We supply plugs and leads to building sites, stages and caravan parks. We want a straight industrial cable plug, 16 A, two poles and earth, sold without cable and wired by the installer, at 300,000 a year.

1. Electrical: 230 V AC, 16 A continuous, to IEC 60309-1. Terminals rise by 50 K at most. Creepage and clearance are at least 4 mm, and it withstands 2,000 V for a minute.
2. Socket face to IEC 60309-2: shroud 43.5 mm outside, bore at least 37.9 mm, 37 mm deep. Two 5 mm pins and a 7 mm earth pin stand at 120° on a 17.5 mm circle, 36 and 37 mm long. A key 6 mm wide and 3 mm high sits beside the earth pin.
3. The socket's lid hooks behind a lug 30.5 mm from the axis, 78 mm behind the shroud's mouth. On a closed plug the lug is always opposite the key.
4. Plugging in and out puts up to 50 N on each pin, either way.
5. Cable: round, three-core, 6 to 14 mm over the sheath, flexible cores of 1 to 2.5 mm². Cores hold 35 N (1 mm²) to 50 N (2.5 mm²), to IEC 60999-1.
6. Once the cable is stripped, wiring and closing need no tool, no loose parts and no more than 40 N on any control. Reaching the terminals again needs a tool.
7. The cable holds against an 80 N pull. Anything turned by hand survives 3.5 N·m and does not work loose in handling.
8. IP54 when mated, outdoors, -25 to +40 °C, handled with wet gloves.
9. Plastic that touches live parts passes the 850 °C glow wire.
10. At most 170 mm long with cable, 65 mm across at the widest, and 200 g.

We mould plastics, including two-shot work, and run presses, lathes and mills. Regular suppliers cover cold heading, wire and strip forming, die casting, extrusion, rubber, plating, printing and standard seals.

**Design reasoning**

## What the socket, the cable and the installer fix

The socket fixes the front 37 mm and the lug. The free part is everything behind the shroud's floor: three terminals, a closure and a cable entry that must work from 6 to 14 mm.

Three loads size it:

- **Pins:** 50 N each, in or out.
- **Turning by hand:** 3.5 N·m. On a 35 mm thread this gives a thrust of about 3.5 / (0.2 × 0.035) = 500 N.
- **Cable:** 80 N pull.

## Choices at the terminals, the closure and the cable

| Choice | Alternative | Why it loses |
|---|---|---|
| Spring clamp opened by a captive lever | Screw terminal | Needs a screwdriver |
| | Push-in clamp without a lever | Fine strands fold instead of opening the spring |
| Grip screwed on a spigot | Two half shells with screws | Needs a tool and loose screws; about 200 mm of seam to seal, against π × 42 = 132 mm of ring |
| Single-start thread | Two-start thread | Can shut half a turn out, with the lug on the key's side |
| Collet for hold, separate lip for sealing | One rubber bush squeezed by the nut | Closing a 14.4 mm bore to 6 mm in a 27.2 mm neck shortens the bush by 24%, and the cable then hangs on rubber that relaxes |
| Headed pin riveted to a strip | Pin and terminal turned in one | A 5 mm pin from stock as wide as the 10 mm terminal turns 75% of its section to chips |

## Three contacts in a 36 mm bore

Each pin is riveted to the foot of a brass bar, 10 × 1.2 mm. A looped stainless spring rests on the bar, and the bar's tip passes through an eye in the spring's clamping leg. The eye pulls the core against serrations on the bar's far side. The bars stand edge-on to the axis, 22° off the radius, and each lever lies along the axis above its spring.

Current density is 16 / 12 = 1.3 A/mm² in the full bar and 16 / (6.2 × 1.2) = 2.2 beside the core's stop. At a serration in the 3.8 mm tip it reaches 3.8. That is the tightest section, and about 2 mm of the tip carries the full current.

A 50 N push acts 6 mm from the bar's middle plane, so the moment is at most 300 N·mm. Beside the core's stop this gives 300 / (6.2 × 1.2² / 6) = 200 MPa, which asks for cold-rolled strip, not annealed.

An insulating carrier gives each pole its own chamber. The chambers open forwards, so one mould core forms them, and the front housing's floor closes them. Pushing loads the bars' tips into sockets in the carrier, and the shut grip backs the carrier. Pulling loads the bars' feet against bosses on the housing.

Swinging a lever out 70° presses its spring down and opens the eye. The lever stays open past centre, leaving both hands for the cable. Its end then stands about 26 mm from the axis, and the grip's bore is only 18 mm in radius. The grip cannot go on over an open terminal.

## Shutting in one position, and staying shut

The 48 mm thread has a 3.75 mm pitch. A tooth in the collar meets a stop on the front housing 0.25 mm before the spigot would bottom. The O-ring's groove is 1.25 mm deep, so the 2 mm cord is held at 1.5 mm, a 25% squeeze.

A slide is then pushed 6 mm, which takes it 5.6 mm into a notch in the spigot's thread. A latch on its tongue snaps into a window, and only a screwdriver reaches it. A barb keeps the slide captive.

## Holding 6 and 14 mm with one collet

The nut's tube pushes a thrust ring, whose posts push the collet into a 25° funnel. Eight fingers bend inwards. Open, they pass 14.4 mm; fully closed, they leave about 5 mm.

With friction of 0.2, 500 N of thrust becomes about 500 / tan(25° + 11.3°) = 680 N on the sheath. That holds roughly 0.2 × 680 = 136 N. But 40 N on the nut's 25 mm radius gives only 1.0 N·m, and 136 × 1.0 / 3.5 = 39 N. Each of the jaws' three steps therefore has two sharp ridges across the cable, 0.3 mm high or more, with their steep sides against the pull.

The seal's conical lip has a 5 mm bore and is stretched by the cable itself, so sealing does not depend on nut torque. For cable over 10 mm the installer cuts the lip back to its 8.5 mm step with a knife.

Three pawls on the nut click over two combs on the neck, six times a turn, to hold the nut even without preload; the torque that turns it back has yet to be measured.

## Materials and processes at 300,000 a year

| Piece | Material | Process | What it asks of the shape |
|---|---|---|---|
| Front housing | PA6 V0 | Moulding, two splits | Drafted bore; ramped bead that strips off the core |
| Grip housing | PA6 V0 | Moulding, splits, slides, unscrewing sleeve | Low studs; funnel open to both cores |
| Contact carrier | PA6-GF30 V0 | Moulding | Chambers open forwards |
| Openers, 3 | PBT-GF30 V0 | Moulding, one tool for three colours | One shape for all poles |
| Locking slide, collet | Acetal | Moulding, splits for the collet | Springy limbs with open slots; ramped ridges that strip off the core |
| Gland nut, thrust ring | PA6 | Moulding | Ribs instead of a thick nut wall |
| Nut skin, cable seal | TPE that bonds to PA6 | Second shot | Ends at steps |
| Pins, 3 | Brass C260 | Cold heading | Plain shank and tail |
| Current bars, 3 | Brass C260, tinned | Progressive die | Strip of the bar's own width |
| Clamp springs, 3 | Stainless 301 | Progressive die and multi-slide | Inner radius four thicknesses |
| Label | PET | Die cutting | Rounded corners |

The 40 × 2 mm EPDM O-ring is bought. Acetal burns, so it stays out of the terminal chambers.

## Order of assembly

1. Rivet the pins to the bars. Squeeze each spring in a jig and hook it over its bar.
2. Load levers, then contacts, into the carrier from the front.
3. Push the front housing on until the carrier snaps in. Its fingers now keep the levers in their bearings.
4. Fit O-ring and slide to the grip, then collet, seal with thrust ring, and nut from behind.
5. Screw the grip on loosely and apply the label. The plug ships ready to wire.

## Check against the brief

| Need | Verdict |
|---|---|
| 1. Temperature rise, 4 mm, 2,000 V | To be tested |
| 2. Socket face | Drawn to size, but the bore isn't safely met: it is 37.9 mm at the floor, the bare minimum, and drafted to 39.6 mm at the mouth. The floor end must be opened by the moulding tolerance |
| 3. Lug | Met: 30.5 mm out, 78 mm back, opposite the key |
| 4. 50 N per pin | Met by calculation: about 210 MPa in the bar, bending and push together, against about 360 for half-hard C260, and about 16 MPa on the narrowest of the three faces where the carrier's rim meets the grip, against about 45 for moist PA6; pulling puts 50 / 24 = 2 MPa on a line pin's boss |
| 5. Cable 6 to 14 mm | Met: jaws 14.4 to 5 mm; the lip is cut for cable over 10 mm |
| 5. Core pull 35 to 50 N | Missed as drawn: friction alone gives an estimated 23 N, and the bite of edge and serrations, still to be tested, would have to more than double it at 2.5 mm² |
| 6. No tool or loose parts to wire and close | Both met up to 10 mm cable, as the grip comes off as one assembly; both missed above that, where the nut comes off and the seal's lip is cut with a knife. A tear line must replace the cut, with a pull tab that reaches out through the nut; its tearing force and tightness have to be tested. Still to be worked out are a line that tears by hand yet survives 10 mm cable pushed through the 5 mm bore, and a tab that doesn't lift the lip off thin cable |
| 6. Tool to reopen | Met: a screwdriver releases the latch |
| 6. 40 N on controls | To be tested; levers estimated at 17 N with the spring as drawn, and more with a stronger one |
| 7. 80 N on the cable | Missed by calculation: 39 N with 40 N on the nut, 136 N only at 3.5 N·m. Only thin cable meets all three steps of the jaws, so each step has two sharp cross ridges, which must more than double the 39 N, to be tested at 1.0 N·m for hold and harm to the sheath |
| 7. 3.5 N·m, no loosening | Not met at the stop tooth, which must grow (see below); the rest to be tested |
| 8. IP54, temperature, wet gloves | To be tested; IP54 holds only when cabled, shut and mated |
| 9. Glow wire | To be tested on the V0 grades |
| 10. Size | Met: 140 mm with the nut home, about 150 mm on 14 mm cable; 57.7 mm across the lug |
| 10. Mass | Not shown: 150 g is only a budget; the pieces' volumes times their densities have to be summed against the 200 g |

Three tight spots stay open:

- **Open spring:** it is estimated at 1,390 MPa against a yield of 1,400, the price of a full opening in so short a loop. The opening itself is estimated at 2.8 to 3.0 mm, with 2.8 needed for the gauge. A spring that takes a set lets its core run hot or slip out, so it needs a longer leg in thicker strip, worked out for more clamping force at less stress; that costs lever effort, plug length and a tighter bend, as the next pole's chamber leaves the loop no height to grow. The model that follows still has the old spring and lip, and can't be released until both are changed and the jaws have held 80 N with 1.0 N·m on the nut.
- **Stop tooth:** it overlaps its stop by only 1.7 × 1.75 mm. With 3.5 N·m on the grip, or on the nut while holding the shroud, it sees about 140 / 3 = 47 MPa, and moist PA6 yields at about 45. Tooth and stop must be made longer along the axis before release.
- **Open plug:** until the grip is on, only three snap catches hold the carrier against a push on the pins. The push that frees them has to be worked out, and the catches deepened if 50 N on a pin does it.

design.py (build123d, millimetres) builds the pieces and their assembly, and ends with product, the parts list, where each made piece names the folder of its shop programs. Its other words: bodies: what moves as one, the first standing still; joins: how the copies of a body hold; joints: a tree, each at 0 in the pose drawn; after: joints that move first; holds_by: the pair that keeps a setting, or hand, or load; flexible: thin and springy; stops: copies that meet at the end of a range; followers: pushed along until they touch; order: each copy with the way it comes from, and how far; show: about six seconds of the product at work; stands: false if it is held, hung or bolted down; set: formed after fitting; comes_out: pulls right out; flexes: a piece that bends as the hinge; limbs: a latch, tab or flap that bends as part of its piece; yearly: how many are made in a year; spec: the ratings, loads, sizes and flows of such a product; tools: tool points with their payload. Part 1 of 2:

FILE: design.py
"""Rewirable industrial plug, 16 A, 2P+E, 6 h. Every piece lies about the X axis, pins toward +x."""
from math import cos, degrees, radians, sin, tan

from build123d import *


DRAFT = 0.6
SLOPE = tan(radians(DRAFT))
PLAY, RUNNING_PLAY = 0.2, 0.3

# Mating face to IEC 60309-2, 16 A 2P+E, earth at 6 h; x = 0 is the shroud's floor
SHROUD_R, SHROUD_L = 43.5 / 2, 37
SHROUD_BORE_R, SHROUD_MOUTH_R = 37.9 / 2, 19.8
KEY_R, KEY_L = 3, 10.5
PIN_CIRCLE_R = 17.5 / 2
PIN_D, PIN_L = 5, 36
EARTH_D, EARTH_L = 7, 37
PIN_NOSE = 0.3  # tip radius, in diameters
POLES = [Rot(angle, 0, 0) * Pos(0, 0, -PIN_CIRCLE_R) for angle in (0, 120, 240)]
POLE_DS = (EARTH_D, PIN_D, PIN_D)

# Front housing and label
FLOOR, FLANGE_R = 2.5, 27.2
RELIEF_R, RELIEF_END = 22.6, -5.5
SPIGOT_R, THREAD_X = 24, -6.2
SPIGOT_END, SPIGOT_BORE_R = -14.1, 20.1
HOUSING_PITCH = 3.75  # stub trapezoid 1.2 deep; its single start lets the grip shut in one position only
STOP_R, STOP_L = 25.8, 2  # ends the grip's turn with the slide at its notch
SHUT_GAP = 0.25  # left at the spigot's end, so that the stop always comes first
LOCK_NOTCH_W, LOCK_NOTCH_R = 11.6, 22.1
BEAD_R, BEAD_X, BEAD_RAMP = 19.6, -13, 0.6  # holds the carrier; its 40 degree ramp strips off the core
BOSS_END, BOSS_WALL = -6.5, 1.3  # guides each pin
LABEL_X, LABEL_L, LABEL_W = 18.5, 21, 28
LABEL_CORNER, LABEL_T, LABEL_SEAT_R = 2.5, 0.2, 21.4

# Screwless terminals for 1 to 2.5 mm2, IEC 60999-1: y = 0 where the spring rests on the current bar
RIVET_Y, RIVET_Z, FOOT_TOP, TERMINAL_TURN = 5.4, 1.15, 9, -22
RIVET_D, RIVET_HEAD_D, RIVET_HEAD_L = 3.6, 5.2, 1.2
TERMINALS = [pole * Rot(TERMINAL_TURN, 0, 0) * Pos(0, -RIVET_Y, -RIVET_Z) for pole in POLES]
# Strip EN 10151 1.4310 +C1500, tempered, yields at 1400 MPa; it clamps the core with 32 to 38 N
SPRING_T, SPRING_W, SPRING_R = 0.8, 10, 3.2
LOOP_X, LEG_L, PRELOAD_ANGLE = -13.2, 15, 8
LOOP_Y, HUMP_X = SPRING_T + SPRING_R, LOOP_X - LEG_L
REST_END = HUMP_X - LOOP_Y
BAR_T, TIP_W, TIP_START, TIP_END = 1.2, 3.8, -29.7, -33.9
CORE_STOP_X, CORE_STOP_L = -23, 4  # for cores stripped 11
SERRATION_X, SERRATIONS, SERRATION_PITCH, SERRATION_W, SERRATION_DEPTH = -31, 5, 0.5, 2.1, 0.18
EYE_LEG_W, EYE_W, EYE_L, EYE_END, EYE_BITE = 6.6, TIP_W + RUNNING_PLAY, 5.7, -2.4, 0.15
EYE_Y = EYE_BITE - BAR_T

# Opening lever, about its pivot
HUB_R, LEVER_L, LEVER_W, LEVER_SWING = 2.2, 17, 3.9, 70
CAM_X, CAM_R, TRUNNION_R, TRUNNION_SPAN = 3.9, 1.1, 1.1, 6.5
PIVOT_X, PIVOT_Y = HUMP_X - 0.5, 2 * LOOP_Y + 0.1 + HUB_R
PIVOT = Pos(PIVOT_X, PIVOT_Y, 0)

# Contact carrier; each room of a chamber is (from y, to y, width)
CARRIER_WALL, HOLLOW_R, CARRIER_END, CHAMBER_END = 1.4, 2.6, -35.2, REST_END - RUNNING_PLAY
CARRIER_THIRD = [(-7.4, -4.8, 1.5), (-2.2, -6.6, 3), (9.2, -6.6, 5), (14, -3.1, 1.5), (14, 5.1, 0.8)]
RIM_R, RIM_T, RIM_W, CATCH_W, RIM_ANGLE, CATCH_ANGLE = BEAD_R - 0.15, 1.3, 6, 9, 100, 40
CATCH_X = BEAD_X + BEAD_RAMP + PLAY
CORE_ROOM = (-6, 0, EYE_LEG_W + RUNNING_PLAY)
SPRING_ROOM = (-BAR_T - 0.1, 2 * LOOP_Y + 0.15, SPRING_W + RUNNING_PLAY)
TRUNNION_ROOM = (PIVOT_Y - TRUNNION_R - 0.1, PIVOT_Y + TRUNNION_R + 0.1, TRUNNION_SPAN + RUNNING_PLAY)
LOOP_ROOM = (0, TRUNNION_ROOM[0] + 0.1, SPRING_ROOM[2])
LEVER_ROOM = (PIVOT_Y - HUB_R - 0.05, PIVOT_Y + HUB_R + 0.15, LEVER_W + RUNNING_PLAY)
ENTRY_W, SLEEVE_W, SLEEVE_L = 3.2, 4.4, 3  # pass the 2.8 gauge of IEC 60309-1, and take the insulation
ENTRY_Y = SPRING_ROOM[0] - ENTRY_W / 2
CLIP_L, CLIP_T, CLIP_H, CLIP_PIP = 6.5, 0.9, 3, 0.35  # keeps the lever down
CLIP_END, CLIP_Y = CARRIER_END - CLIP_L, PIVOT_Y + 0.4

# Grip housing: x = 0 at the collar's mouth, slide pocket up, lid lug down
COLLAR_L, BLEND_X, BLEND_R = 11.5, -17.8, 20.2
BARREL_X, BARREL_R = -16, 22
BARREL_END, BARREL_END_R = -67, 20.8
FLARE_R, FLARE_X, FLARE_END = 24.3, -71.5, -75
NECK_R, NIB_ANGLE, NIB_END = 16, 90, -83
NIB_SECTION = [(-0.5, NECK_R - 0.4), (0, NECK_R + 0.6), (0.5, NECK_R + 0.6), (3.5, NECK_R - 0.6)]
COLLAR_DEPTH, BORE_R, BORE_DROP, BORE_END = 11.6, 18.1, 0.5, -72.5
GLAND_R, GLAND_PITCH, GLAND_X = 17.5, 1.5, -90.8
COMB_R, COMB_TEETH, COMB_ANGLES = 17.3, 10, (-65, -112)
COMB_SECTION = [(-1.5, NECK_R - 0.5), (-0.6, COMB_R), (0.4, COMB_R), (5.5, NECK_R - 1.1)]
COMB_GROOVE = [(-0.6, COMB_R), (-0.15, COMB_R - 0.8), (0.15, COMB_R - 0.8), (0.6, COMB_R)]
NECK_END, NECK_BORE_R = -97, 13.6
FUNNEL_X, FUNNEL_END, FUNNEL_ANGLE = BORE_END, -59, 25
FUNNEL_WALL, FUNNEL_KEY_W = 2, 1.6
ORING_BORE, ORING_CORD = 40, 2  # 50 Shore A, greased
GROOVE_R, GROOVE_W, GROOVE_DEPTH = 21.75, 2.65, 1.25
BAND_DEPTH, PAD_DROP = 0.9, 2
BAND_EDGE = [[(-67, 22), (-57, 11.9), (-45.5, 3.5)], [(-55, 2.8), (-42, -5.6), (-15, -20)]]
PAD_EDGE = [[(-62, 22), (-49, 11.6), (-29.5, 0.3)], [(-39, -0.4), (-33, -4.3), (-26.5, -8)],
            [(-26.5, -8), (-21, -8), (-17.5, -3)]]
PAD_PROFILE = [(BARREL_X, BARREL_R), (-32, 21, 100), (-57, 23, 40), (-64, 22.3)]
STUD_R, STUD_H, STUD_ROW, STUD_MARGIN = 0.85, 0.22, 1.55, 1.3
PAD_STUDS_X, PAD_STUDS_END, PAD_STUD_ANGLE = -20.5, -59, 7
LUG_R, LUG_FOOT_R = 30.5, 20  # the lid of an IEC 60309-2 socket hooks behind it
LUG_TOP_W, LUG_FOOT_W, LUG_WEB = 4.4, 9, 1.8
LUG_SIDE = [(-17, LUG_FOOT_R), (-34, LUG_R, 0.6), (-38.3, LUG_R, 0.6), (-38.3, 25.3), (-51, LUG_FOOT_R)]
LUG_HOLLOW = [(-25.5, 23, 0.4), (-36.6, 29.6, 0.8), (-36.6, 24.5), (-41, 22.6, 0.2)]
POCKET_END, POCKET_TOP_W, POCKET_FOOT_W, POCKET_BLEND = -23.9, 12.3, 14.4, 2
BRIDGE_X, WINDOW_X, WINDOW_L, WINDOW_W = -21.8, -19.6, 7, 6

# Locking slide: x = 0 at the head's inner face
SLIDE_R, SLIDE_T, SLIDE_W = 22.5, 2, 9
SLIDE_STROKE, HEAD_L = 6, 2.2
SLIDE_L, SLOT, LATCH_H = 16, 1, 0.75
FOOT_Z, FOOT_W = 20, 3  # props the drawn head on the pad
TONGUE_X, TONGUE_ROOT, TONGUE_W, TONGUE_T = 2.2, 14, 4, 1.2

# Gland nut and its skin: x = 0 at the open end
NUT_L, NUT_R, NUT_END_R = 25.5, 22.8, 19.4
SHELL_R, SLEEVE_R = 21.3, 19.4
RIB_T, RIB_ANGLES, PAWL_X, PAWL_W, SLIT_W = 1, (-18, 18, 60), -0.6, 6.6, 1.4
ENTRY_R, TRUMPET_R = 8.3, 3
PIT_CIRCLE_R, PIT_D = 14.6, 2.8
NUT_GATE = Rot(120, 0, 0) * Pos(-NUT_L, 0, PIT_CIRCLE_R)
TUBE_X, TUBE_R = -9.9, 11.8  # pushes thrust ring and collet
NUT_WALL, WELL_DEPTH, WELL_SLOPE = 2.8, 8, 0.1
PAWL_L, PAWL_T, PAWL_KNEE = 11, 1.6, -3.5
TOE_X, TOE_R = -2.5, 16.7  # the toe is longer than a pitch, and stands as far in as the thread's crests
PAWL_BACK_R, BAY_W = GLAND_R + PAWL_T, PAWL_W + 2 * SLIT_W
SKIN_L, SKIN_R, SKIN_END_R = 24.5, 25.2, 21.1
FIELDS, FIELD_END, FIELD_END_R, NUT_STUD_ANGLE = 6, -22, 22.1, 5.5
NOTCH_X, NOTCH_R, NOTCH_W = -2, 23.7, 13

# Collet, seal and thrust ring for cable of 6 to 14: x = 0 where the ring's posts meet the collet
CABLE_R, RING_R, RING_L = 7.2, NECK_BORE_R - PLAY, 3
FINGERS, FINGER_R, FINGER_T = 8, 12.5, 1.4
JAW_X, JAW_L, JAW_STEPS, JAW_BITE, JAW_RIDGE = 19.5, 6, 3, 0.4, 0.3
GAP_ROOT, GAP_JAW, GAP_TIP = 3, 3.3, 4.5  # the jaws close to a ring of 5
THRUST_T, POST_L, POST_R, POST_GAP = 1.5, 2, 12.7, 2  # the posts carry the thrust past the rubber
SEAL_FLANGE_R, SEAL_OVERSIZE, LIP_T = 14.2, 0.2, 1.2  # 40 Shore A
LIP = [(0, CABLE_R + 0.2), (5, 4.25), (6.5, 4.25), (9.5, 2.5), (10.5, 2.5)]  # cut at its step for cable over 10
COLLET_L = JAW_X + JAW_L
COLLET_BORE_R = FINGER_R - FINGER_T + JAW_X * SLOPE

SHUT_ANGLE, NUT_TRAVEL = 526, 12
GRIP_ANGLE = (180 - SHUT_ANGLE) % 360
GRIP_X = SPIGOT_END - SHUT_GAP + COLLAR_DEPTH - HOUSING_PITCH * SHUT_ANGLE / 360
NUT_X = GRIP_X + FLARE_END - NUT_TRAVEL
COLLET_X = NUT_X + TUBE_X + THRUST_T + POST_L
AXIS_Z = LUG_R * cos(radians(GRIP_ANGLE)) + LUG_TOP_W / 2 * sin(radians(GRIP_ANGLE))

BELOW = Plane((0, 0, 0), x_dir=(1, 0, 0), z_dir=(0, 1, 0))  # side view with the radius downward


def outline(*corners):
    """A polygon; a third number rounds that corner."""
    with BuildSketch() as sketch:
        Polygon(*[corner[:2] for corner in corners], align=None)
        for x, y, *radius in corners:
            if radius:
                fillet(sketch.vertices().sort_by_distance((x, y, 0))[0], *radius)
    return sketch.sketch


def turned(*corners):
    """The outline (x, radius) revolved about X."""
    with BuildPart() as part:
        with BuildSketch(BELOW):
            add(outline(*corners))
        revolve(axis=Axis.X)
    return part.part


def rod(x0, x1, r):
    return turned((x0, 0), (x0, r), (x1, r), (x1, 0))


def boss(r, end):
    """A drafted round from the housing's floor back to its end."""
    return turned((end, 0), (end, r), (-FLOOR, r - (end + FLOOR) * SLOPE), (-FLOOR, 0))


def mirrored(half):
    return half + [(x, -y, *radius) for x, y, *radius in reversed(half)]


def prism(plane, depth, *corners, both=True):
    with BuildPart() as part:
        with BuildSketch(plane):
            add(outline(*corners))
        extrude(amount=depth, dir=plane.z_dir, both=both)
    return part.part


def wedge(x0, w0, x1, w1, *radius):
    """A bar that rises from the axis, w0 wide at x0, where it may be rounded, and w1 wide at x1."""
    return prism(Plane.XY, LUG_R, (x0, -w0 / 2, *radius), (x1, -w1 / 2), (x1, w1 / 2), (x0, w0 / 2, *radius), both=False)


def around(count, start=0):
    return [Rot(start + 360 * i / count, 0, 0) for i in range(count)]


def across(place, x):
    """The plane square to the axis at x, with that place's y and z."""
    return Plane(place * Plane.YZ.location).offset(x)


def studs(surface, x0, x1, step, keep):
    """Staggered rows of low domes on a turned surface, wherever keep(point) holds."""
    dome, domes = Rot(0, 90, 0) * Solid.make_sphere(STUD_R), []
    for row in range(int((x0 - x1) / STUD_ROW) + 1):
        x = x0 - row * STUD_ROW
        r = max(point.Z for point, _ in surface.find_intersection_points(Axis((x, 0, 0), (0, 0, 1))))
        for i in range(-int(120 / step), int(120 / step)):
            place = Rot((i + row % 2 / 2) * step, 0, 0) * Pos(x, 0, r)
            if keep(place.position):
                domes.append(place * Pos(0, 0, STUD_H - STUD_R) * dome)
    return domes


def label_patch(margin, thickness):
    """The label's outline, grown by margin and wrapped on its seat."""
    wrap = degrees((LABEL_W + 2 * margin) / (LABEL_SEAT_R + LABEL_T / 2))
    with BuildPart() as patch:
        with BuildSketch(Plane.XZ.rotated((-wrap / 2, 0, 0))), Locations((LABEL_X, LABEL_SEAT_R + thickness / 2)):
            Rectangle(LABEL_L + 2 * margin, thickness)
        revolve(axis=Axis.X, revolution_arc=wrap)
        fillet(patch.edges().sort_by(SortBy.LENGTH)[:4], LABEL_CORNER + margin)
    return patch.part


def slide_way():
    """The channel in which the locking slide runs, outside the O-ring."""
    low, high, width, draft = SLIDE_R - PLAY / 2, SLIDE_R + SLIDE_T + PLAY, SLIDE_W + RUNNING_PLAY, -BRIDGE_X * SLOPE
    with BuildPart() as way:
        add(turned((BRIDGE_X, low), (BRIDGE_X, high), (0, high + draft), (0, low - draft)))
        add(wedge(BRIDGE_X, width, 0, width + 2 * draft), mode=Mode.INTERSECT)
    return way.part


def make_label():
    return label_patch(0, LABEL_T)


def make_front_housing():
    with BuildPart() as housing:
        add(turned((0, 0), (0, SHROUD_BORE_R, 0.5), (SHROUD_L, SHROUD_MOUTH_R, 0.3), (SHROUD_L, SHROUD_R, 0.4),
                   (0, SHROUD_R, 0.6), (-0.15, FLANGE_R, 0.5), (-FLOOR, FLANGE_R, 0.3), (-FLOOR, RELIEF_R, 0.6),
                   (RELIEF_END, RELIEF_R), (THREAD_X, SPIGOT_R), (SPIGOT_END + 0.4, SPIGOT_R),
                   (SPIGOT_END, RELIEF_R), (SPIGOT_END, BEAD_R + 0.1), (BEAD_X, BEAD_R, 0.3),
                   (BEAD_X + BEAD_RAMP, SPIGOT_BORE_R, 0.3), (-FLOOR, SPIGOT_BORE_R - 0.15, 0.4), (-FLOOR, 0)))
        # Key beside the earth pin
        with BuildSketch(Plane.YZ.offset(SHROUD_L)):
            with Locations((0, -SHROUD_R)):
                Circle(KEY_R)
            Circle(SHROUD_R - 1, mode=Mode.SUBTRACT)
        extrude(amount=-KEY_L)
        add(label_patch(0.3, 1), mode=Mode.SUBTRACT)
        # Notch through the thread for the locking slide
        with BuildSketch(Plane.YZ.offset(RELIEF_END)):
            with Locations((0, -SPIGOT_R)):
                Rectangle(LOCK_NOTCH_W, 6)
            Circle(LOCK_NOTCH_R, mode=Mode.SUBTRACT)
        extrude(amount=SPIGOT_END, mode=Mode.SUBTRACT)
        # Stop for the collar's tooth
        with Locations(Rot(180, 0, 0)):
            add(turned((-FLOOR, LOCK_NOTCH_R), (-FLOOR, STOP_R), (-FLOOR - STOP_L, STOP_R), (-FLOOR - STOP_L, LOCK_NOTCH_R))
                & wedge(THREAD_X, LOCK_NOTCH_W, 0, LOCK_NOTCH_W))
        # For each pole a boss, and a finger that keeps the lever in its bearing
        finger = (PIVOT_Y + HUB_R - 0.9, 0)
        for terminal, d in zip(TERMINALS, POLE_DS):
            with BuildSketch(across(terminal, PIVOT_X + HUB_R + 0.1)), Locations(finger):
                RectangleRounded(1.6, LEVER_W - 0.3, 0.4)
            extrude(amount=-FLOOR - PIVOT_X - HUB_R, taper=-DRAFT)
            with BuildSketch(across(terminal, BOSS_END)), Locations(finger):
                Rectangle(finger[0] - RIVET_Y, LEVER_W - 0.7, align=(Align.MAX, Align.CENTER))
            extrude(amount=-FLOOR - BOSS_END, taper=-DRAFT)
            with Locations(terminal * Pos(0, RIVET_Y, RIVET_Z)):
                add(boss(d / 2 + BOSS_WALL, BOSS_END))
                add(rod(BOSS_END, 0, (d + PLAY) / 2), mode=Mode.SUBTRACT)
    return housing.part


def contact_pin(d, length):
    """Its tail is riveted over the current bar's foot."""
    head = BOSS_END - BAR_T
    return turned((length, 0), (length, d / 2, PIN_NOSE * d), (BOSS_END, d / 2), (BOSS_END, RIVET_D / 2), (head, RIVET_D / 2),
                  (head, RIVET_HEAD_D / 2), (head - RIVET_HEAD_L, RIVET_HEAD_D / 2, 0.6), (head - RIVET_HEAD_L, 0))


def make_line_pin():
    return contact_pin(PIN_D, PIN_L)


def make_earth_pin():
    return contact_pin(EARTH_D, EARTH_L)


def make_current_bar():
    back = BOSS_END - BAR_T
    half = [(0, SPRING_W / 2), (TIP_START, SPRING_W / 2), (TIP_START, TIP_W / 2, 0.3), (TIP_END, TIP_W / 2)]
    with BuildPart() as bar:
        add(prism(Plane.XY, SPRING_W / 2, (TIP_END, 0), (back, 0, BAR_T), (back, FOOT_TOP), (BOSS_END, FOOT_TOP),
                  (BOSS_END, -BAR_T, 2 * BAR_T), (TIP_END, -BAR_T)))
        add(prism(Plane.XZ, FOOT_TOP, *mirrored(half)), mode=Mode.INTERSECT)
        with Locations((0, RIVET_Y, RIVET_Z)):
            add(rod(back, BOSS_END, RIVET_D / 2), mode=Mode.SUBTRACT)
        # A lanced tab stops the core
        with Locations((CORE_STOP_X, -BAR_T / 2)):
            Box(CORE_STOP_L, BAR_T, TIP_W, align=(Align.MIN, Align.CENTER, Align.CENTER), mode=Mode.SUBTRACT)
            Box(BAR_T, CORE_STOP_L, TIP_W, align=(Align.CENTER, Align.MAX, Align.CENTER))
            Cylinder(BAR_T / 2, TIP_W)
        # Coined serrations bite the strands opposite the spring's edge
        with Locations((SERRATION_X, -BAR_T)), GridLocations(SERRATION_PITCH, 0, SERRATIONS, 1):
            add(prism(Plane.XY, SERRATION_W / 2, (-SERRATION_DEPTH, 0), (0, SERRATION_DEPTH), (SERRATION_DEPTH, 0)),
                mode=Mode.SUBTRACT)
    return bar.part


def make_clamp_spring():
    """Resting leg, loop, flexing leg, hump, and the clamping leg whose sharp eye pulls the core onto the bar."""
    taper = [(0, SPRING_W / 2), (LOOP_X, SPRING_W / 2), (HUMP_X, EYE_LEG_W / 2), (TIP_END, EYE_LEG_W / 2)]
    with BuildPart() as spring:
        with BuildSketch():
            with BuildLine():
                sides = []
                for r in (SPRING_R, SPRING_R + SPRING_T):
                    loop = CenterArc((LOOP_X, LOOP_Y), r, -90, 180)
                    hump = CenterArc((HUMP_X, LOOP_Y), r, 90, 90)
                    Line(loop @ 1, hump @ 0)
                    sides.append((Line(loop @ 0, (TIP_START, LOOP_Y - r)), Line(hump @ 1, (HUMP_X - r, EYE_END))))
                for inner, outer in zip(*sides):
                    Line(inner @ 1, outer @ 1)
            make_face()
        extrude(amount=SPRING_W / 2, both=True)
        add(prism(Plane.XZ, PIVOT_Y, *mirrored(taper)), mode=Mode.INTERSECT)
        with Locations((HUMP_X - SPRING_R, EYE_Y + EYE_L / 2)):
            Box(3 * SPRING_T, EYE_L, EYE_W, mode=Mode.SUBTRACT)
        with Locations((REST_END, 0)):
            Box(TIP_START - REST_END, SPRING_T, TIP_W, align=(Align.MIN, Align.MIN, Align.CENTER))
    return spring.part


def make_opener():
    """Swung out, its cam presses the spring down and rests past centre, and its handle bars the grip from going on."""
    with BuildPart() as opener:
        with BuildSketch():
            Circle(HUB_R)
            add(outline((0, HUB_R), (-4, HUB_R, 5), (-10, 0.5, 5), (-LEVER_L, 0.5, 0.6), (-LEVER_L, -1.2, 0.6),
                        (3 - LEVER_L, -HUB_R, 2), (0, -HUB_R)))
            with Locations((CAM_X / 2, CAM_R - HUB_R)):
                SlotCenterToCenter(CAM_X, 2 * CAM_R)
        extrude(amount=LEVER_W / 2, both=True)
        Cylinder(TRUNNION_R, TRUNNION_SPAN)
    return opener.part


def shaft(room, end):
    """A room of the chamber, drafted from its end up to the housing's floor."""
    low, high, width = room
    with BuildPart() as part:
        with BuildSketch(Plane.YZ.offset(end)), Locations(((low + high) / 2, 0)):
            RectangleRounded(high - low, width, 0.3)
        extrude(amount=-FLOOR - end, taper=-DRAFT)
    return part.part


def carrier_rooms():
    """Three chambers, each with a pocket for its boss and a tapered socket for the bar's tip."""
    with BuildPart() as chamber:
        add(shaft(LOOP_ROOM, CHAMBER_END))
        split(bisect_by=Plane.YZ.offset(PIVOT_X + HUB_R))
        add([shaft(room, CHAMBER_END) for room in (CORE_ROOM, SPRING_ROOM, (LOOP_Y, *LEVER_ROOM[1:]))])
        add(shaft(TRUNNION_ROOM, PIVOT_X - TRUNNION_R - 0.1))
        with BuildSketch(Plane.YZ.offset(TIP_END - PLAY)), Locations((-BAR_T / 2, 0)):
            Rectangle(BAR_T + PLAY, TIP_W + PLAY)
        extrude(amount=CHAMBER_END - TIP_END + PLAY, taper=-15)
    with BuildPart() as rooms:
        for terminal, pole, d in zip(TERMINALS, POLES, POLE_DS):
            add([terminal * chamber.part, pole * boss(d / 2 + BOSS_WALL + PLAY / 2, BOSS_END - PLAY)])
    return rooms.part


def lever_slot():
    low, high, width = LEVER_ROOM
    with BuildPart() as slot:
        with BuildSketch(Plane.YZ.offset(CHAMBER_END)), Locations(((low + high) / 2, 0)):
            Rectangle(high - low, width)
        extrude(amount=CLIP_END - CHAMBER_END, taper=DRAFT)
    return slot.part


def rear_openings():
    """The lever's way out, whose end is its stop, and the core's entry behind a pocket for the insulation."""
    _, high, width = LEVER_ROOM
    swung = PIVOT * Rot(0, 0, -LEVER_SWING)
    foot, top = [tuple((swung * Pos(-run, HUB_R)).position)[:2] for run in (1.4, 5)]
    mouth = CARRIER_END - SLEEVE_L
    with BuildPart() as openings:
        add(prism(Plane.XY, width, (CARRIER_END, high - 0.4), foot, top, (CARRIER_END, top[1])))
        add(prism(Plane.XZ, BORE_R, *mirrored([(CARRIER_END, width / 2 + 0.2), (foot[0], width / 2 + 0.1)])), mode=Mode.INTERSECT)
        add(lever_slot())
        for x, size, depth, taper in ((mouth, ENTRY_W, CHAMBER_END - mouth, 0), (mouth, SLEEVE_W, SLEEVE_L, 0),
                                      (CARRIER_END, SLEEVE_W, 1, 35)):
            with BuildSketch(Plane.YZ.offset(x)), Locations((ENTRY_Y, 0)):
                Rectangle(size, size)
            extrude(amount=depth, taper=taper)
    return openings.part


def lever_clip():
    """Two springy cheeks, each with a pip over the shut lever."""
    width = LEVER_ROOM[2]
    with BuildPart() as clip:
        with BuildSketch(Plane.YZ.offset(CARRIER_END)), Locations((CLIP_Y, 0)):
            Rectangle(CLIP_H, width + 2 * CLIP_T)
        extrude(amount=-CLIP_L, taper=DRAFT)
        add(lever_slot(), mode=Mode.SUBTRACT)
        with Locations((CLIP_END + 1, CLIP_Y + 0.65)), Locations(around(2)), Locations((0, 0, width / 2)):
            Cone(0.2, 0.75, CLIP_PIP, align=(Align.CENTER, Align.CENTER, Align.MAX))
    return clip.part


def make_contact_carrier():
    disc_end, root_r, crest_r = -FLOOR - CARRIER_WALL, RIM_R - 0.15, SPIGOT_BORE_R - 0.05
    corners = [((terminal * Pos(0, y, z)).position, radius) for terminal in TERMINALS for y, z, radius in CARRIER_THIRD]
    with BuildPart() as carrier:
        with BuildSketch(Plane.YZ.offset(CARRIER_END)):
            add(outline(*[(point.Y, point.Z, radius) for point, radius in corners]))
        extrude(amount=disc_end - CARRIER_END, taper=-DRAFT)
        with BuildSketch(Plane.YZ.offset(CARRIER_END)) as hollow:
            RegularPolygon(HOLLOW_R, 3, major_radius=False, rotation=90 + TERMINAL_TURN)
            fillet(hollow.vertices(), 1.2)
        extrude(amount=disc_end - CARRIER_END, taper=DRAFT, mode=Mode.SUBTRACT)
        add(turned((-FLOOR, 0), (-FLOOR, root_r, 0.5), (disc_end, root_r), (disc_end, 0)))
        # The shut grip stands just behind three lengths of rim and takes the push of plugging in
        with Locations(around(3, RIM_ANGLE)):
            add(turned((disc_end, root_r - RIM_T), (disc_end, root_r), (SPIGOT_END, root_r - 0.1), (SPIGOT_END, root_r - RIM_T + 0.1))
                & wedge(SPIGOT_END, RIM_W - 0.25, disc_end, RIM_W))
        # Three catches spring out behind the spigot's bead, with play to spare
        with Locations(around(3, CATCH_ANGLE)):
            add(turned((disc_end, root_r - RIM_T), (disc_end, root_r), (CATCH_X, crest_r), (CATCH_X - BEAD_RAMP, BEAD_R - 0.05),
                       (CATCH_X - BEAD_RAMP, crest_r - RIM_T)) & wedge(BEAD_X, CATCH_W - 0.2, disc_end, CATCH_W))
        add(carrier_rooms(), mode=Mode.SUBTRACT)
        for terminal in TERMINALS:
            with BuildSketch(across(terminal, CARRIER_END)), Locations((ENTRY_Y, 0)):
                RectangleRounded(SLEEVE_W + 2.4, SLEEVE_W + 2.4, 1.2)
            extrude(amount=-SLEEVE_L)
        with Locations(TERMINALS):
            add(rear_openings(), mode=Mode.SUBTRACT)
            add(lever_clip())
    return carrier.part


def side_field(arcs):
    """Side view of the band or the pad: its edge in arcs, closed over the top of the grip."""
    with BuildSketch() as field:
        with BuildLine():
            for arc in arcs:
                ThreePointArc(*arc)
            for arc, following in zip(arcs, arcs[1:]):
                if arc[2] != following[0]:
                    Line(arc[2], following[0])
            Polyline(arcs[-1][2], (0, 0), (0, FLANGE_R), (arcs[0][0][0], FLANGE_R), arcs[0][0])
        make_face()
    return field.face()


def grip_barrel():
    """A plain cone with a sunken band round a waisted, studded pad."""
    band, field = side_field(BAND_EDGE), side_field(PAD_EDGE)
    waist = turned((PAD_PROFILE[0][0], 0), *PAD_PROFILE, (PAD_PROFILE[-1][0], 0))

    def on_pad(p):
        spot = (p.X, p.Z - PAD_DROP, 0)
        by_pocket = p.X > POCKET_END - 1 and abs(p.Y) < POCKET_FOOT_W / 2 + 1
        return field.is_inside(spot) and field.outer_wire().distance_to(spot) > STUD_MARGIN and not by_pocket

    with BuildPart() as pad:
        with Locations((0, 0, -PAD_DROP)):
            add(waist)
        extrude(Plane.XZ * field, FLANGE_R, both=True, mode=Mode.INTERSECT)
    with BuildPart() as barrel:
        for depth, cut in ((0, band), (BAND_DEPTH, field)):
            add(turned((BARREL_X, 0), (BARREL_X, BARREL_R - depth), (BARREL_END, BARREL_END_R - depth), (BARREL_END, 0)))
            extrude(Plane.XZ * cut, FLANGE_R, both=True, mode=Mode.SUBTRACT)
        add(pad.part)
    domes = studs(waist, PAD_STUDS_X, PAD_STUDS_END, PAD_STUD_ANGLE, on_pad)
    return barrel.part, [Pos(0, 0, -PAD_DROP) * dome for dome in domes]


def grip_front_room():
    """Collar thread, O-ring groove and wiring space, back to the outside of the funnel."""
    floor = -COLLAR_DEPTH
    with BuildPart() as room:
        with Locations((0, 0, -BORE_DROP)):
            add(turned((floor, 0), (floor, BORE_R), (BORE_END, BORE_R + (BORE_END - floor) * SLOPE, 0.8), (BORE_END, 0)))
        add(turned((FUNNEL_X, 0), (FUNNEL_X, NECK_BORE_R + FUNNEL_WALL), (FUNNEL_END, funnel_r(FUNNEL_END) + FUNNEL_WALL, 0.6),
                   (FUNNEL_END, 0)), mode=Mode.SUBTRACT)
        add(turned((0, 0), (0, STOP_R + PLAY), (-STOP_L, STOP_R + PLAY), (-STOP_L, SPIGOT_R), (floor, SPIGOT_R),
                   (floor, GROOVE_R), (floor - GROOVE_DEPTH, GROOVE_R), (floor - GROOVE_DEPTH, GROOVE_R - GROOVE_W),
                   (floor, GROOVE_R - GROOVE_W), (floor, 0)))
        # Tooth that meets the front housing's stop; it can be seen until the grip is shut
        with BuildSketch(Plane.YZ):
            with Locations((LOCK_NOTCH_W / 2, 0)):
                Rectangle(LOCK_NOTCH_W / 2, FLANGE_R, align=Align.MIN)
            Circle(SPIGOT_R + 0.1, mode=Mode.SUBTRACT)
        extrude(amount=-STOP_L, mode=Mode.SUBTRACT)
    return room.part


def funnel_r(x):
    return NECK_BORE_R - (x - FUNNEL_X) * tan(radians(FUNNEL_ANGLE))


def grip_rear_room():
    """Neck bore and funnel, with four keys that stand between the collet's fingers."""
    mouth_r, key_r = NECK_BORE_R + (FUNNEL_X - NECK_END) * SLOPE, FINGER_R - FINGER_T
    with BuildPart() as room:
        add(turned((NECK_END, 0), (NECK_END, mouth_r + 0.5), (NECK_END + 1.2, mouth_r), (FUNNEL_X, NECK_BORE_R),
                   (FUNNEL_END, funnel_r(FUNNEL_END)), (FUNNEL_END, 0)))
        with Locations(around(4, 180 / FINGERS)):
            add(prism(Plane.XZ, FUNNEL_KEY_W / 2, (FLARE_END, key_r + 0.1), (FUNNEL_X + 6, key_r), (FUNNEL_X + 6, NECK_R),
                      (FLARE_END, NECK_R)), mode=Mode.SUBTRACT)
    return room.part


def flare_groove():
    # Cores out the flare from behind
    return turned((FLARE_END, FLARE_R - 5.2), (FLARE_END, FLARE_R - 2), (FLARE_X, FLARE_R - 3, 0.6), (FLARE_X, FLARE_R - 5, 0.6))


def pocket_openings():
    """The window over the latch, and the bay for the slide's head."""
    with BuildPart() as openings:
        with BuildSketch(Plane.XY.offset(SLIDE_R + 1)), Locations((WINDOW_X + WINDOW_L / 2, 0)):
            RectangleRounded(WINDOW_L, WINDOW_W, 0.5)
        with BuildSketch(Plane.XY.offset(FOOT_Z - PLAY)), Locations(((POCKET_END + BRIDGE_X) / 2, 0)):
            Rectangle(BRIDGE_X - POCKET_END, SLIDE_W + 2 * PLAY)
        extrude(amount=8)
    return openings.part


def lid_lug():
    with BuildPart() as lug:
        add(prism(BELOW, LUG_FOOT_W, *LUG_SIDE))
        add(prism(Plane.YZ, -BARREL_END, (-LUG_FOOT_W / 2, -LUG_FOOT_R), (LUG_FOOT_W / 2, -LUG_FOOT_R),
                  (LUG_TOP_W / 2, -LUG_R), (-LUG_TOP_W / 2, -LUG_R)), mode=Mode.INTERSECT)
        hollow = prism(BELOW.offset(LUG_WEB / 2), LUG_FOOT_W, *LUG_HOLLOW, both=False)
        add([hollow, hollow.mirror(Plane.XZ)], mode=Mode.SUBTRACT)
    return lug.part


def grip_collar():
    """The collar, and the slide's pocket flush with it, blended into the shoulder."""
    section = [(-POCKET_FOOT_W / 2, NECK_R), (POCKET_FOOT_W / 2, NECK_R), (POCKET_TOP_W / 2, LUG_R), (-POCKET_TOP_W / 2, LUG_R)]
    bar = prism(Plane.YZ, POCKET_END, *section, both=False)
    with BuildPart() as pocket:
        add(bar & rod(POCKET_END, -COLLAR_L / 2, FLANGE_R))
        split(bisect_by=Plane((POCKET_END, 0, NECK_R), z_dir=(1, 0, -0.06)))
        fillet([edge for edge in pocket.edges() if edge.center().Z > BLEND_R and edge.center().X < -COLLAR_L], 0.7)
    with BuildPart() as collar:
        add([bar, turned((0, 0), (0, FLANGE_R), (-COLLAR_L, FLANGE_R, 4), (BLEND_X, BLEND_R, 3),
                         (POCKET_END, BLEND_R - 1.8), (POCKET_END, 0))])
        creases = collar.edges().filter_by_position(Axis.X, POCKET_END + 1, -1).filter_by_position(Axis.Z, NECK_R, FLANGE_R)
        fillet(creases.filter_by(GeomType.CIRCLE, reverse=True), POCKET_BLEND)
        add(turned((0, 0), (0, FLANGE_R, 0.5), (-COLLAR_L - 1, FLANGE_R, 4), (BLEND_X - 3, BLEND_R), (BLEND_X - 3, 0)),
            mode=Mode.INTERSECT)
        add(pocket.part)
    return collar.part


def ratchet_comb():
    """Its teeth lie on the gland thread's helix, so that the nut's thread runs between them.
    The nut's pawls ride over them, and meet their steep side in loosening."""
    with BuildPart() as comb:
        add(prism(Plane.YZ, FLARE_END - GLAND_X + GLAND_PITCH, *COMB_SECTION, both=False))
        with Locations((GLAND_PITCH, 0)), GridLocations(GLAND_PITCH, 0, COMB_TEETH, 1, align=Align.MIN):
            add(prism(Plane.XZ, NECK_R, *COMB_GROOVE), mode=Mode.SUBTRACT)
    return comb.part


def make_grip_housing():
    barrel, domes = grip_barrel()
    with BuildPart() as grip:
        add([barrel, grip_collar(), lid_lug()])
        # Flare, neck and gland thread, with a ramp at each end for the nut's pawls
        add(turned((BARREL_END, 0), (BARREL_END, BARREL_END_R), (BARREL_END - 1.5, BARREL_END_R, 3),
                   (FLARE_X, FLARE_R, 2.5), (FLARE_END, FLARE_R, 1.5), (FLARE_END, NECK_R, 0.8), (GLAND_X + 1.5, NECK_R),
                   (GLAND_X, GLAND_R), (NECK_END + 1.2, GLAND_R), (NECK_END, GLAND_R - 1.2), (NECK_END, 0)))
        # A low nib, under the crests of the nut's thread, and the ratchet's combs opposite
        add(prism(across(Rot(NIB_ANGLE, 0, 0), GLAND_X), NIB_END - GLAND_X, *NIB_SECTION, both=False))
        with Locations([Rot(angle, 0, 0) * Pos(GLAND_X + GLAND_PITCH * angle / 360, 0, 0) for angle in COMB_ANGLES]):
            add(ratchet_comb())
        for room in (grip_front_room(), grip_rear_room(), flare_groove(), slide_way(), pocket_openings()):
            add(room, mode=Mode.SUBTRACT)
        add(domes)
    return grip.part


def make_locking_slide():
    top, bridge_l = SLIDE_R + SLIDE_T, WINDOW_X - BRIDGE_X
    latch_x, barb_x, under = bridge_l + RUNNING_PLAY, bridge_l + SLIDE_STROKE + 0.1, top - TONGUE_T
    with BuildPart() as tongue:
        # The latch snaps into the window when locked; the barb keeps the slide captive
        add(turned((TONGUE_X, under), (TONGUE_X, top), (latch_x, top), (latch_x, top + LATCH_H), (latch_x + 1, top + LATCH_H),
                   (SLIDE_STROKE + 1, top), (barb_x, top), (barb_x, top + LATCH_H), (barb_x + 1.1, top),
                   (TONGUE_ROOT, top), (TONGUE_ROOT, under)))
        add(wedge(0, TONGUE_W, SLIDE_L, TONGUE_W), mode=Mode.INTERSECT)
    with BuildPart() as slide:
        add(turned((-HEAD_L, SLIDE_R), (-HEAD_L, top + 1), (-1, FLANGE_R, 0.3), (0, FLANGE_R, 0.3), (0, top),
                   (SLIDE_L, top, 0.5), (SLIDE_L, SLIDE_R, 0.5)))
        add(wedge(-HEAD_L, SLIDE_W, SLIDE_L, SLIDE_W), mode=Mode.INTERSECT)
        add(wedge(TONGUE_X - SLOT, TONGUE_W + 2 * SLOT, TONGUE_ROOT, TONGUE_W + 2 * SLOT), mode=Mode.SUBTRACT)
        add(tongue.part)
        add(prism(Plane.XZ, FOOT_W / 2, (-HEAD_L, SLIDE_R), (PLAY - HEAD_L, FOOT_Z, 0.4), (-PLAY, FOOT_Z, 0.4), (0, SLIDE_R)))
    return slide.part


def make_housing_seal():
    with BuildPart() as ring:
        Torus((ORING_BORE + ORING_CORD) / 2, ORING_CORD / 2)
    return ring.part


def nut_cone():
    """Three pads under the skin wall in the pawls' bays and key the skin."""
    with BuildPart() as cone:
        add(turned((0, 0), (0, NUT_R), (-NUT_L, NUT_END_R, 0.8), (-NUT_L, 0)))
        with Locations(around(3)):
            add(turned((0, NECK_R), (0, NUT_R - 0.1), (-PAWL_L - 1, NUT_R - 0.3, 1), (-PAWL_L - 3, NECK_R))
                & wedge(-NUT_L, BAY_W + 2, 0, BAY_W + 3))
    return cone.part


def nut_entry():
    """The cable's way through the nut, with a trumpet mouth against kinks."""
    return turned((TUBE_X, 0), (TUBE_X, ENTRY_R - 0.2), (-NUT_L, ENTRY_R, TRUMPET_R), (-NUT_L, TUBE_R),
                  (-NUT_L - 1, TUBE_R), (-NUT_L - 1, 0))


def nut_bore():
    """The threaded sleeve, which narrows at its mouth to the pawls' toes."""
    floor = NUT_WALL - NUT_L
    return turned((0, 0), (0, GLAND_R), (TOE_R - GLAND_R, TOE_R), (TOE_X, TOE_R), (PAWL_KNEE, GLAND_R), (floor, GLAND_R, 0.4),
                  (floor, TUBE_R + 0.15, 0.6), (TUBE_X, TUBE_R, 0.3), (TUBE_X, 0))


def nut_wells():
    """The wells between the ribs, and the bays that free three pawls to click over the neck's two combs, six times a turn."""
    with BuildPart() as pawl:
        add(turned((PAWL_X, 0), (PAWL_X, TOE_R + PAWL_T), (PAWL_KNEE, PAWL_BACK_R - 0.3), (-PAWL_L, PAWL_BACK_R), (-PAWL_L, 0)))
        with Locations((0, 0, NECK_R)):
            add(turned((0, 0), (0, PAWL_W / 2), (-PAWL_L, PAWL_W / 2 + PAWL_L * SLOPE), (-PAWL_L, 0)), mode=Mode.INTERSECT)
    with BuildPart() as wells:
        add(turned((0, SLEEVE_R), (0, SHELL_R), (-WELL_DEPTH, SHELL_R - WELL_DEPTH * WELL_SLOPE), (-WELL_DEPTH, SLEEVE_R + 0.1)))
        add(turned((0, 0), (0, GLAND_R + 0.15), (PAWL_KNEE, GLAND_R + 0.1), (PAWL_KNEE, 0)))
        with Locations([turn for angle in RIB_ANGLES for turn in around(3, angle)]), Locations((0, 0, PAWL_BACK_R)):
            add(wedge(-WELL_DEPTH, RIB_T + 0.3, 0, RIB_T), mode=Mode.SUBTRACT)
        with Locations(around(3)):
            add(turned((0, NECK_R), (0, SHELL_R), (-PAWL_L, SHELL_R - PAWL_L * SLOPE), (-PAWL_L, NECK_R))
                & wedge(-PAWL_L, BAY_W - 0.25, 0, BAY_W))
            add(pawl.part, mode=Mode.SUBTRACT)
    return wells.part


def make_gland_nut():
    with BuildPart() as nut:
        add(nut_cone())
        for room in (nut_bore(), nut_entry(), nut_wells()):
            add(room, mode=Mode.SUBTRACT)
        # Two pits and the gate's ring on the end face
        with Locations(around(2)), Locations((-NUT_L, 0, PIT_CIRCLE_R)):
            Cylinder(PIT_D / 2, 2, rotation=(0, 90, 0), mode=Mode.SUBTRACT)
        with Locations(NUT_GATE):
            Torus(PIT_D / 2, 0.25, rotation=(0, 90, 0), mode=Mode.SUBTRACT)
    return nut.part


def make_nut_skin():
    fields = turned((0, 0), (0, SKIN_R, 1), (FIELD_END / 2, SKIN_R - 1.1, 120), (FIELD_END, FIELD_END_R, 2),
                    (FIELD_END - 2, SKIN_END_R - 1), (FIELD_END - 2, 0))
    notch_slope = NOTCH_W / 2 / (SKIN_L + NOTCH_X)
    half = radians(180 / FIELDS)

    def on_field(p):
        return p.Z * sin(half) - abs(p.Y) * cos(half) > (NOTCH_X - p.X) * notch_slope + 1

    with BuildPart() as skin:
        add(fields)
        with Locations(around(FIELDS, 180 / FIELDS)):
            add(prism(Plane.XY.offset(GLAND_R), 10, (NOTCH_X, 0), (-SKIN_L, NOTCH_W / 2), (-SKIN_L, -NOTCH_W / 2), both=False),
                mode=Mode.SUBTRACT)
        add(turned((0, 0), (0, NOTCH_R), (-SKIN_L, SKIN_END_R, 0.8), (-SKIN_L, 0)))
        add(nut_cone(), mode=Mode.SUBTRACT)
        with Locations(around(FIELDS)):
            add(studs(fields, NOTCH_X - 1, FIELD_END + 1, NUT_STUD_ANGLE, on_field))
    return skin.part


def collet_bore():
    return turned((0, 0), (0, COLLET_BORE_R), (JAW_X - 2, FINGER_R - FINGER_T, 1), (JAW_X, CABLE_R), (JAW_X, 0))


def make_collet():
    """The funnel presses over the middle of each jaw, whose stepped face then lies flat on the sheath."""
    heel = JAW_X + JAW_L / 2
    # Two sharp ridges on each step, steep against the cable's pull and ramped to strip off the core
    steps = [(JAW_X + (n + along) * JAW_L / JAW_STEPS, CABLE_R + n * JAW_BITE + depth) for n in range(JAW_STEPS)
             for along, depth in ((0, 0), (0.25, 0), (0.25, JAW_RIDGE), (1, 0))]
    gap = mirrored([(RING_L, GAP_ROOT / 2, 0.8), (JAW_X, GAP_JAW / 2), (COLLET_L, GAP_TIP / 2)])
    with BuildPart() as collet:
        add(turned((0, 0), (0, RING_R), (RING_L - 1, RING_R - 0.05), (RING_L, FINGER_R + (heel - RING_L) * SLOPE),
                   (heel, FINGER_R, 1), (COLLET_L, FINGER_R - 1.8, 0.4), *reversed(steps), (JAW_X, 0)))
        add(collet_bore(), mode=Mode.SUBTRACT)
        with Locations(around(FINGERS, 180 / FINGERS)):
            add(prism(Plane.XY, NECK_R, *gap, both=False), mode=Mode.SUBTRACT)
    return collet.part


def make_thrust_ring():
    back, post_bore = -POST_L - THRUST_T, FINGER_R - FINGER_T
    with BuildPart() as ring:
        add(turned((-POST_L, post_bore), (-POST_L, POST_R), (0, POST_R), (0, post_bore)))
        with Locations(around(FINGERS, 180 / FINGERS)):
            add(wedge(-POST_L, POST_GAP, 0, POST_GAP + 0.1), mode=Mode.SUBTRACT)
        add(turned((back, ENTRY_R + 0.5), (back, RING_R), (-POST_L, RING_R - 0.05), (-POST_L, ENTRY_R + 0.5)))
    return ring.part


def make_cable_seal():
    """Its rim seals in the neck; its conical lip is stretched by the cable, however far the nut is turned."""
    plug_r = COLLET_BORE_R + SEAL_OVERSIZE
    with BuildPart() as seal:
        add(turned((-POST_L, CABLE_R + 0.3), (-POST_L, SEAL_FLANGE_R), (-1, SEAL_FLANGE_R), (-PLAY, RING_R), (-PLAY, plug_r),
                   (RING_L - 1, plug_r), (RING_L, plug_r - 0.5), (RING_L, plug_r - 1.5), (0, plug_r - 1.7, 0.4),
                   *[(x, r + LIP_T) for x, r in LIP], *reversed(LIP)))
        add(make_thrust_ring(), mode=Mode.SUBTRACT)
    return seal.part

AXIS = Pos(0, 0, AXIS_Z)
GRIP = AXIS * Pos(GRIP_X, 0, 0) * Rot(GRIP_ANGLE, 0, 0)
NUT = AXIS * Pos(NUT_X, 0, 0)
COLLET = AXIS * Pos(COLLET_X, 0, 0) * Rot(GRIP_ANGLE, 0, 0)
SLIDE = GRIP * Pos(BRIDGE_X - SLIDE_STROKE, 0, 0)

if __name__ == "__main__":
    line_pin, current_bar, clamp_spring, opener = make_line_pin(), make_current_bar(), make_clamp_spring(), make_opener()
    assembly = Compound(children=[
        AXIS * make_front_housing(),  # Front housing-1
        AXIS * make_label(),  # Label-1
        AXIS * make_contact_carrier(),  # Contact carrier-1
        AXIS * POLES[0] * make_earth_pin(),  # Earth pin-1
        *[AXIS * pole * line_pin for pole in POLES[1:]],  # Line pin
        *[AXIS * terminal * current_bar for terminal in TERMINALS],  # Current bar
        *[AXIS * terminal * clamp_spring for terminal in TERMINALS],  # Clamp spring
        AXIS * TERMINALS[0] * PIVOT * opener,  # Earth opener-1
        AXIS * TERMINALS[1] * PIVOT * opener,  # Line opener-1
        AXIS * TERMINALS[2] * PIVOT * opener,  # Neutral opener-1
        GRIP * make_grip_housing(),  # Grip housing-1
        GRIP * Pos(ORING_CORD / 2 - COLLAR_DEPTH - GROOVE_DEPTH, 0, 0) * Rot(0, 90, 0) * make_housing_seal(),  # Housing seal-1
        SLIDE * make_locking_slide(),  # Locking slide-1
        COLLET * make_collet(),  # Collet-1
        COLLET * make_cable_seal(),  # Cable seal-1
        COLLET * make_thrust_ring(),  # Thrust ring-1
        NUT * make_gland_nut(),  # Gland nut-1
        NUT * make_nut_skin(),  # Nut skin-1
    ])


def thread(male, r, pitch, x0, x1):
    return {"male": male, "d": 2 * r, "pitch": pitch, "from": [x0, 0, 0], "to": [x1, 0, 0]}


def limb(name, copy, place, turn, ends, section, root_r, swing):
    """An arm along x, rooted at its first end; section: half of it as (height, side); swing: degrees, inward if positive."""
    corners = [(turn * Pos(x, y, z)).position for x in ends for z, y in mirrored(section)]
    root = place * turn * Pos(ends[0], 0, root_r)
    return {"name": name, "of": copy, "box": [[pick(values) for values in zip(*corners)] for pick in (min, max)], "at": root.position,
            "axis": (root.y_axis.direction * swing * (ends[1] - ends[0])).normalized(), "range": [0, abs(swing)]}


BLUE, FORE, AFT = "#2f6cae plastic", [1, 0, 0], [-1, 0, 0]
PINS = {1: "Earth pin-1", 2: "Line pin-1", 3: "Line pin-2"}  # earth, line, neutral
OPENERS = {1: "Earth opener-1", 2: "Line opener-1", 3: "Neutral opener-1"}
CORE_COLOURS = {"Earth": "#6fae2a", "Line": "#7a4a26", "Neutral": "#5aa0e0"}
FINGER_LIMBS = [limb(f"finger {n}", "Collet-1", COLLET, turn, (RING_L + 0.5, COLLET_L + 1), [(CABLE_R - 0.5, 2), (FINGER_R + 0.3, 3.7)],
                     FINGER_R - FINGER_T / 2, 16.5) for n, turn in enumerate(around(FINGERS), 1)]
PAWL_SECTION = [(TOE_R - 0.4, PAWL_W / 2 + 0.1), (GLAND_R, PAWL_W / 2), (PAWL_BACK_R + 0.1, PAWL_W / 4)]
PAWL_LIMBS = [limb(f"pawl {n}", "Gland nut-1", NUT, turn, (PLAY - PAWL_L, 1), PAWL_SECTION, GLAND_R + PAWL_T / 2, -7)
              for n, turn in enumerate(around(3), 1)]
CLIP_SECTION = [(LEVER_W / 2 + out, CLIP_H / 2 + 0.1) for out in (-CLIP_PIP, CLIP_T + PLAY)]
CLIP_LIMBS = {n: [limb(f"clip {n}{side}", "Contact carrier-1", AXIS, TERMINALS[n - 1] * Pos(0, CLIP_Y, 0) * turn,
                       (CARRIER_END - PLAY, CLIP_END - 1), CLIP_SECTION, (LEVER_ROOM[2] + CLIP_T) / 2, -3)
                  for side, turn in zip("ab", around(2))] for n in PINS}
UNSCREWED, NUT_OFF, NUT_TIGHT, UNLATCHED = -3960, -2640, 360 * NUT_TRAVEL / GLAND_PITCH, 3.5

product = {
    "name": "Industrial plug 16 A 2P+E",
    "yearly": 300000,
    "pieces": {
        "Front housing": {"folder": "front_housing", "material": "PA6 V0", "finish": BLUE,
                          "threads": [thread(True, SPIGOT_R, HOUSING_PITCH, SPIGOT_END, THREAD_X)]},
        "Grip housing": {"folder": "grip_housing", "material": "PA6 V0", "finish": BLUE,
                         "threads": [thread(False, SPIGOT_R, HOUSING_PITCH, -STOP_L, -COLLAR_DEPTH),
                                     thread(True, GLAND_R, GLAND_PITCH, NECK_END, GLAND_X)]},
        "Locking slide": {"folder": "locking_slide", "material": "acetal (POM)", "finish": "black plastic"},
        "Contact carrier": {"folder": "contact_carrier", "material": "PA6-GF30 V0", "finish": "black plastic"},
        "Earth pin": {"folder": "earth_pin", "material": "brass C260", "finish": "brass", "set": True},
        "Line pin": {"folder": "line_pin", "material": "brass C260", "finish": "brass", "set": True},
        "Current bar": {"folder": "current_bar", "material": "brass C260", "finish": "tin"},
        "Clamp spring": {"folder": "clamp_spring", "material": "stainless spring steel 301", "finish": "stainless steel", "flexible": True},
        **{f"{core} opener": {"folder": "opener", "material": "PBT-GF30 V0", "finish": f"{colour} plastic"}
           for core, colour in CORE_COLOURS.items()},
        "Housing seal": {"bought": f"ORING {ORING_BORE}x{ORING_CORD}", "material": "rubber EPDM"},
        "Gland nut": {"folder": "gland_nut", "material": "PA6", "finish": "#737b85 plastic",
                      "threads": [thread(False, GLAND_R, GLAND_PITCH, PAWL_KNEE, NECK_END - FLARE_END)]},
        "Nut skin": {"folder": "nut_skin", "material": "TPE", "finish": "#45474f plastic"},  # a grade that bonds to PA6
        "Collet": {"folder": "collet", "material": "acetal (POM)", "finish": "white plastic"},
        "Cable seal": {"folder": "cable_seal", "material": "TPE", "finish": "black rubber"},  # a grade that bonds to PA6
        "Thrust ring": {"folder": "thrust_ring", "material": "PA6", "finish": "black plastic"},
        "Label": {"folder": "label", "material": "PET", "finish": "#dcdae4 plastic"},
    },
    "bodies": {
        "front": ["Front housing-1"],
        "grip": ["Grip housing-1", "Housing seal-1"],
        "slide": ["Locking slide-1"],
        "nut": ["Gland nut-1", "Nut skin-1"],
        "collet": ["Collet-1", "Cable seal-1", "Thrust ring-1"],
        **{f"spring {n}": [f"Clamp spring-{n}"] for n in PINS},
        **{f"opener {n}": [opener] for n, opener in OPENERS.items()},
    },
    "joins": [
        ["Contact carrier-1", "Front housing-1", "snap"],
        ["Label-1", "Front housing-1", "glue"],  # self-adhesive
        ["Housing seal-1", "Grip housing-1", "press"],  # it only sits snug in its greased groove until the grip is shut
        *[[pin, f"Current bar-{n}", "stake"] for n, pin in PINS.items()],
        ["Cable seal-1", "Collet-1", "press"],
        ["Cable seal-1", "Thrust ring-1", "overmould"],
        ["Nut skin-1", "Gland nut-1", "overmould"],
    ],
